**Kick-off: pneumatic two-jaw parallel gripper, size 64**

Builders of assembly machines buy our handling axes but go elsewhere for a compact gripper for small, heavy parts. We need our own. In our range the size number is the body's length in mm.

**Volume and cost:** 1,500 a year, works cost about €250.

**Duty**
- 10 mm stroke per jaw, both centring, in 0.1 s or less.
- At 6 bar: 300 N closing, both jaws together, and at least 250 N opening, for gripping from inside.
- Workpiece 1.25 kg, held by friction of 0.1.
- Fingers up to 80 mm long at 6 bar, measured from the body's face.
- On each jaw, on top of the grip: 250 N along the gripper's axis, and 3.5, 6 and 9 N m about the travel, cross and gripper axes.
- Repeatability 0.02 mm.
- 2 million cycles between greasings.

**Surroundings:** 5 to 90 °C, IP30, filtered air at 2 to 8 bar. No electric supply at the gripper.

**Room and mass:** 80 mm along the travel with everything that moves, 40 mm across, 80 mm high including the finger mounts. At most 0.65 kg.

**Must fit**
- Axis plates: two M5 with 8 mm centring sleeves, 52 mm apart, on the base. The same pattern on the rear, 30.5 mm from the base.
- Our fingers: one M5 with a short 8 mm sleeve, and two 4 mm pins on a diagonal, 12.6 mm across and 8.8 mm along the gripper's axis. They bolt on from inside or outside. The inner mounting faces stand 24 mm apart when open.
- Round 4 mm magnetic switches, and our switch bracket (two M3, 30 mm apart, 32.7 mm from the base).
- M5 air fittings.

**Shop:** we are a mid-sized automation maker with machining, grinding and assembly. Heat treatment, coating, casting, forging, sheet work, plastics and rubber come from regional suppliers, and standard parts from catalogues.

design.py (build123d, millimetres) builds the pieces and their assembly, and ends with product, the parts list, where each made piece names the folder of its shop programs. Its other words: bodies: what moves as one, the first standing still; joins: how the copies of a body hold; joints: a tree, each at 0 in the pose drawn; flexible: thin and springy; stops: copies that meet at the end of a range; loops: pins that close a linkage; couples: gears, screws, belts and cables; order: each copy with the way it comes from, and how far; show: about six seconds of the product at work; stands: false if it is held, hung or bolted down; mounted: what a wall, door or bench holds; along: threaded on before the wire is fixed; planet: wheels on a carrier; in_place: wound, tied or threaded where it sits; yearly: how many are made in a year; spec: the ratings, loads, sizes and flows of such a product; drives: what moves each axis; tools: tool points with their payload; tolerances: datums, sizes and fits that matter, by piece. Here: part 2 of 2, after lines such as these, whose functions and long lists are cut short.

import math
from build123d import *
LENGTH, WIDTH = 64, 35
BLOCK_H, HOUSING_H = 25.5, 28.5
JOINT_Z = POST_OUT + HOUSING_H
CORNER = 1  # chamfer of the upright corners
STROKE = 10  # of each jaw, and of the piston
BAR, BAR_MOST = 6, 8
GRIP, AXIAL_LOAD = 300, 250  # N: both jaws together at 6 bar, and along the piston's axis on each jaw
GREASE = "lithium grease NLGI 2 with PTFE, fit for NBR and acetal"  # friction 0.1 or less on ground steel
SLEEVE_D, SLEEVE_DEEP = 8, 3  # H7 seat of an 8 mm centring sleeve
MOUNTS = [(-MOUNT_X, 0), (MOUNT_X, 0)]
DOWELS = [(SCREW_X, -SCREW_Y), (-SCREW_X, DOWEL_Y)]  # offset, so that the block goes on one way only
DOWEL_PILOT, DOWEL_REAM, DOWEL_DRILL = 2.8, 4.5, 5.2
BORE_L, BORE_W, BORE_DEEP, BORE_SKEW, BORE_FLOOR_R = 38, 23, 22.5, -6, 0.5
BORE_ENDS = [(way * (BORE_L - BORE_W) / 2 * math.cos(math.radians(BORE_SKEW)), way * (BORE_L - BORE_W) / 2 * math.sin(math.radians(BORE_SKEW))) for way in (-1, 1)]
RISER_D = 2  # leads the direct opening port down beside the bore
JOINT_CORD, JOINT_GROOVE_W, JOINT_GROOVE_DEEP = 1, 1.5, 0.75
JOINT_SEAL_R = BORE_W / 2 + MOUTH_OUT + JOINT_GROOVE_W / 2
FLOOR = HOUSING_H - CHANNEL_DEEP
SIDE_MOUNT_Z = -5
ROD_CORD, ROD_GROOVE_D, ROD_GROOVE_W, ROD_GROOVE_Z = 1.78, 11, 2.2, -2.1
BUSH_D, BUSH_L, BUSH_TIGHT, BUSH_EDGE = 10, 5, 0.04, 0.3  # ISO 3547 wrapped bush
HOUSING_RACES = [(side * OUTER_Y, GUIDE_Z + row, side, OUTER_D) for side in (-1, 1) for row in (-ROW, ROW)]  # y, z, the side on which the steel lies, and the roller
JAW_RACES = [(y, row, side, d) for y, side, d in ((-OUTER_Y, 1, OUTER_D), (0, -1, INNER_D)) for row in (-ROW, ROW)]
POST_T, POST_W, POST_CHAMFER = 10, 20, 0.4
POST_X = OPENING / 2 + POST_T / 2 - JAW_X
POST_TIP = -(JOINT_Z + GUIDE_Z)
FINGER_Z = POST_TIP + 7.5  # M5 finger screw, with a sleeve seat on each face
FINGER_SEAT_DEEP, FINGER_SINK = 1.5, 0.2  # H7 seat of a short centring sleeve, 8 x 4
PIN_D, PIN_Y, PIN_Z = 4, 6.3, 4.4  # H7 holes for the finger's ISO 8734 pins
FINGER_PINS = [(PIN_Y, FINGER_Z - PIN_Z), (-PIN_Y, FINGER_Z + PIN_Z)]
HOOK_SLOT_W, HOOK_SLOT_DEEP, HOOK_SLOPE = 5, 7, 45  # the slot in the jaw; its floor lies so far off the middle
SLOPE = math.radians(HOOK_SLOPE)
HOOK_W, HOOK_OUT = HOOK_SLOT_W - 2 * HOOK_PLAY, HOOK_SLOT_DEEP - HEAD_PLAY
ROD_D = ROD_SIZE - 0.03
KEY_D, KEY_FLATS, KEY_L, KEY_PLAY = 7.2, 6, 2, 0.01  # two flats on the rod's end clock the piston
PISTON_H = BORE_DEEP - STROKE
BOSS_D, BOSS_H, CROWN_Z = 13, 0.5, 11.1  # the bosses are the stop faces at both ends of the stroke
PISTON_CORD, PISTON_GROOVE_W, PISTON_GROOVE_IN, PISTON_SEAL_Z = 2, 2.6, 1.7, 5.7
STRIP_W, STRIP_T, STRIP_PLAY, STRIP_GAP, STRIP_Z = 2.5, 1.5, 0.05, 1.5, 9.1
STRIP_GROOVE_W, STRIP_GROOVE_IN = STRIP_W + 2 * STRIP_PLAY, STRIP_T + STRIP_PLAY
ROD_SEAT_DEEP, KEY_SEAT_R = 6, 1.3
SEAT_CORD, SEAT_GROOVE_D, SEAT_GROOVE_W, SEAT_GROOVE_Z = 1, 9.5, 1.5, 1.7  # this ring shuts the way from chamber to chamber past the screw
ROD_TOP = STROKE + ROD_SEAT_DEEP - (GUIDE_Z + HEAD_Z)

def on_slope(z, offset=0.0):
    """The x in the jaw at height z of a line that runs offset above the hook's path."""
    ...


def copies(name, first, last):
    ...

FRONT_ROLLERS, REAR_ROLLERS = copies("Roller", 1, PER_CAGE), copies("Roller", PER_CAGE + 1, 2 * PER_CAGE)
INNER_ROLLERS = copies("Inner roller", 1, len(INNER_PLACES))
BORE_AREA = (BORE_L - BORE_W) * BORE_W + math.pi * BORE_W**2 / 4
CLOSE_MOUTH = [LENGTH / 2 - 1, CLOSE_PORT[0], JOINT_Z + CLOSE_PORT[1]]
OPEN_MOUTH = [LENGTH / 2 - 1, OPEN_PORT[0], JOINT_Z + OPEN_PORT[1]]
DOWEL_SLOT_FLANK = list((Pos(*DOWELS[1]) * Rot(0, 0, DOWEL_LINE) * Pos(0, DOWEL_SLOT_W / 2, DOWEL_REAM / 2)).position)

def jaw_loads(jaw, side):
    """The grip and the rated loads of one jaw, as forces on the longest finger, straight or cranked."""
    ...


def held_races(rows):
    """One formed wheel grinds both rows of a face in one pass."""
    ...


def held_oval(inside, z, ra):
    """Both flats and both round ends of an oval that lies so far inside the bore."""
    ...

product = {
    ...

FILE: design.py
    "order": [
        {"put": ["Guide housing-1"]},
        {"put": copies("Dowel", 1, 2), "from": [0, 0, 1], "travel": 10},
        {"put": ["Rod bush-1"], "from": [0, 0, -1], "travel": 30},
        {"put": ["Rod seal-1"], "from": [0, 0, 1], "travel": 10, "grease": GREASE},
        {"group": "inner rollers", "steps": [{"put": ["Inner cage-1"]}, {"put": INNER_ROLLERS, "from": [0, 1, 0], "travel": 5}]},
        {"group": "jaws", "steps": [
            {"put": ["Jaw-1"], "grease": GREASE},
            {"put": ["Wedge hook-1"], "from": [0, 1, 0], "travel": 20, "grease": GREASE},
            {"put": ["@inner rollers"], "from": [0, 1, 0], "travel": 15},
            {"put": ["Jaw-2"], "from": [0, 1, 0], "travel": 25, "grease": GREASE},
        ]},
        # One gripper clamps both posts across their width. That keeps the pack shut and at its height while the other feeds in the outer rollers.
        {"put": ["@jaws"], "from": [0, 0, -1], "travel": 45},
        {"group": "front rollers", "steps": [{"put": ["Outer cage-1"]}, {"put": FRONT_ROLLERS, "from": [0, -1, 0], "travel": 5}]},
        {"put": ["@front rollers"], "from": [1, 0, 0], "travel": 60, "grease": GREASE},
        {"group": "rear rollers", "steps": [{"put": ["Outer cage-2"]}, {"put": REAR_ROLLERS, "from": [0, 1, 0], "travel": 5}]},
        {"put": ["@rear rollers"], "from": [-1, 0, 0], "travel": 60, "grease": GREASE},
        *[{"put": [f"{name}-{k}" for k in ends], "from": [way, 0, 0], "travel": 25} for way, ends in ((1, (1, 4)), (-1, (2, 3))) for name in ("End plate", "Spring washer", "End screw")],
        {"group": "piston", "steps": [
            {"put": ["Piston-1"]},
            {"put": copies("Magnet", 1, 2), "from": [0, 0, -1], "travel": 8},
            {"put": ["Rod seat seal-1"], "from": [0, 0, -1], "travel": 6, "grease": GREASE},
            {"put": ["Piston seal-1"], "from": [0, 0, -1], "travel": 10, "grease": GREASE},
            {"put": ["Guide strip-1"], "in_place": "wound", "grease": GREASE},
        ]},
        {"put": ["@piston"], "from": [0, 0, 1], "travel": 10},
        {"put": ["Piston screw, thread lock-1"], "from": [0, 0, 1], "travel": 20},
        {"put": ["Joint seal-1"], "from": [0, 0, 1], "travel": 30},
        # the guide strip enters the bore first, and pilots the block over the seal and onto the dowels
        {"put": ["Cylinder block-1"], "from": [0, 0, 1], "travel": 30, "grease": GREASE},
        {"put": copies("Housing screw, thread lock", 1, 2), "from": [0, 0, 1], "travel": 35},
        {"put": copies("Port plug, thread sealant", 1, 2), "from": [0, 0, 1], "travel": 8},
        {"put": ["Sensor stop-1"], "from": [1, 0, 0], "travel": 10},
        {"put": ["Stop screw-1"], "from": [0, -1, 0], "travel": 8},
        {"put": ["Label-1"], "from": [0, -1, 0], "travel": 5},
    ],
    "show": [
        {"move": {"piston": STROKE}, "seconds": 1.5},
        {"move": {"piston": 0}, "seconds": 1.5},
        {"move": {"piston": STROKE}, "seconds": 0.75},
        {"move": {"piston": 0}, "seconds": 0.75},
        {"move": {"piston": STROKE}, "seconds": 0.75},
        {"move": {"piston": 0}, "seconds": 0.75},
    ],
    "tolerances": {
        "Guide housing": {"datums": [[0, WIDTH / 2 - CORNER, 0], [0, 0, BUSH_L / 2 - FLOOR], [*DOWELS[0], -DOWEL_REAM / 2]], "features": [
            *held_races(HOUSING_RACES),
            {"at": [0, 0, BUSH_L / 2 - FLOOR], "size": "H7", "ra": 0.8},
            *[{"at": [x, (WIDTH - SLEEVE_DEEP) / 2, SIDE_MOUNT_Z], "size": "H7", "position": 0.02} for x, _ in MOUNTS],
            {"at": [ROD_GROOVE_D / 2, 0, ROD_GROOVE_Z], "size": "JS9", "position": 0.06, "ra": 1.6},
            {"at": [BORE_ENDS[1][0] + JOINT_SEAL_R, BORE_ENDS[1][1], -JOINT_GROOVE_DEEP], "place": 0.04, "ra": 1.6},
            *[{"at": [x, y, -DOWEL_REAM / 2], "size": "H7", "position": 0.06} for x, y in DOWELS],
        ]},
        "Cylinder block": {"datums": [[0, WIDTH / 2 - CORNER, 0], [*DOWELS[0], DOWEL_REAM / 2], DOWEL_SLOT_FLANK], "features": [
            *held_oval(0, BORE_DEEP / 2, 0.4),
            {"at": [0, 0, BORE_DEEP], "place": 0.05},
            *[{"at": [x, y, BLOCK_H - SLEEVE_DEEP / 2], "size": "H7", "position": 0.04} for x, y in MOUNTS],
        ]},
        "Piston": {"datums": [[BOSS_D / 2 - 1, 0, 0], [0, 0, ROD_SEAT_DEEP - KEY_L - 1], [0, KEY_FLATS / 2, ROD_SEAT_DEEP - KEY_L / 2]], "features": [
            *held_oval(PISTON_GROOVE_IN, PISTON_SEAL_Z, 0.8),
            *held_oval(STRIP_GROOVE_IN, STRIP_Z, 1.6),
            {"at": [0, 0, ROD_SEAT_DEEP - KEY_L - 1], "size": "H7"},
            {"at": [0, -KEY_FLATS / 2, ROD_SEAT_DEEP - KEY_L / 2], "place": 0.01},
            {"at": [SEAT_GROOVE_D / 2, 0, SEAT_GROOVE_Z], "size": "JS9", "ra": 1.6},
            {"at": [KEY_FLATS / 2, 0, ROD_SEAT_DEEP], "place": 0.05},
            {"at": [BOSS_D / 2 - 1, 0, PISTON_H], "place": 0.05},
        ]},
        "Wedge hook": {"datums": [[KEY_FLATS / 2, 0, ROD_TOP], [ROD_D / 2, 0, ROD_TOP / 2]], "features": [
            {"at": [ROD_D / 2, 0, ROD_TOP / 2], "size": "h6", "ra": 0.2},
            *[{"at": [0, side * (KEY_FLATS / 2 - KEY_PLAY), ROD_TOP - KEY_L / 2], "place": 0.005} for side in (-1, 1)],
            *[{"at": [0, side * HOOK_OUT, 0], "place": 0.005, "ra": 0.2} for side in (-1, 1)],
            *[{"at": [-side * way * HOOK_W / 2 * math.sin(SLOPE), side * (HOOK_OUT - 1), way * HOOK_W / 2 * math.cos(SLOPE)], "place": 0.004, "ra": 0.2} for side in (-1, 1) for way in (-1, 1)],
        ]},
        "Jaw": {"datums": [held_races(JAW_RACES)[k]["at"] for k in (0, 1)] + [[POST_X - POST_T / 2, -PIN_Y, POST_TIP + 1]], "features": [
            *held_races(JAW_RACES)[2:],
            {"at": [on_slope(0), -HOOK_SLOT_DEEP, 0], "place": 0.005, "ra": 0.4},
            *[{"at": [on_slope(0, way * HOOK_SLOT_W / 2), 1 - HOOK_OUT, 0], "place": 0.004, "ra": 0.4} for way in (-1, 1)],
            {"at": [POST_X + POST_T / 2, -PIN_Y, POST_TIP + 1], "place": 0.01, "ra": 0.8},
            *[{"at": [POST_X + side * (POST_T - FINGER_SEAT_DEEP) / 2, 0, FINGER_Z], "size": "H7", "position": 0.02} for side in (-1, 1)],
            *[{"at": [POST_X, y, z], "size": "H7", "position": 0.02} for y, z in FINGER_PINS],
        ]},
    },
    "stands": False,
    "mounted": ["Cylinder block-1"],
    "spec": {
        "grams": 570,
        "size": [None, WIDTH, JOINT_Z + BLOCK_H],
        "celsius": [5, 90],
        "ip": 30,
        "lubricant": f"{GREASE}: on hooks, slots, raceways, rod, seals and bore; renewed every 2 million cycles",
        "work": [{"drive": "piston", "by": "fluid", "out": jaw, "travel": STROKE, "newtons": GRIP, "rated": round(BORE_AREA * BAR / 10)} for jaw in ("front jaw", "rear jaw")],
        "loads": [{"in": "Cylinder block-1", "bar": BAR_MOST}, *jaw_loads("Jaw-1", 1), *jaw_loads("Jaw-2", -1)],
        "mates": [["Cylinder block-1", "M5"], ["Guide housing-1", "M5"], ["Jaw-1", "M5"]],
        "flows": [
            {"of": "air", "bar": BAR_MOST, "in": CLOSE_MOUTH, "out": [BORE_L / 3, 0, JOINT_Z + BORE_DEEP - 1], "bore": RISER_D},
            {"of": "air", "bar": BAR_MOST, "in": OPEN_MOUTH, "out": [BORE_L / 3, 0, JOINT_Z + STROKE / 2], "bore": RISER_D},
        ],
    },
}
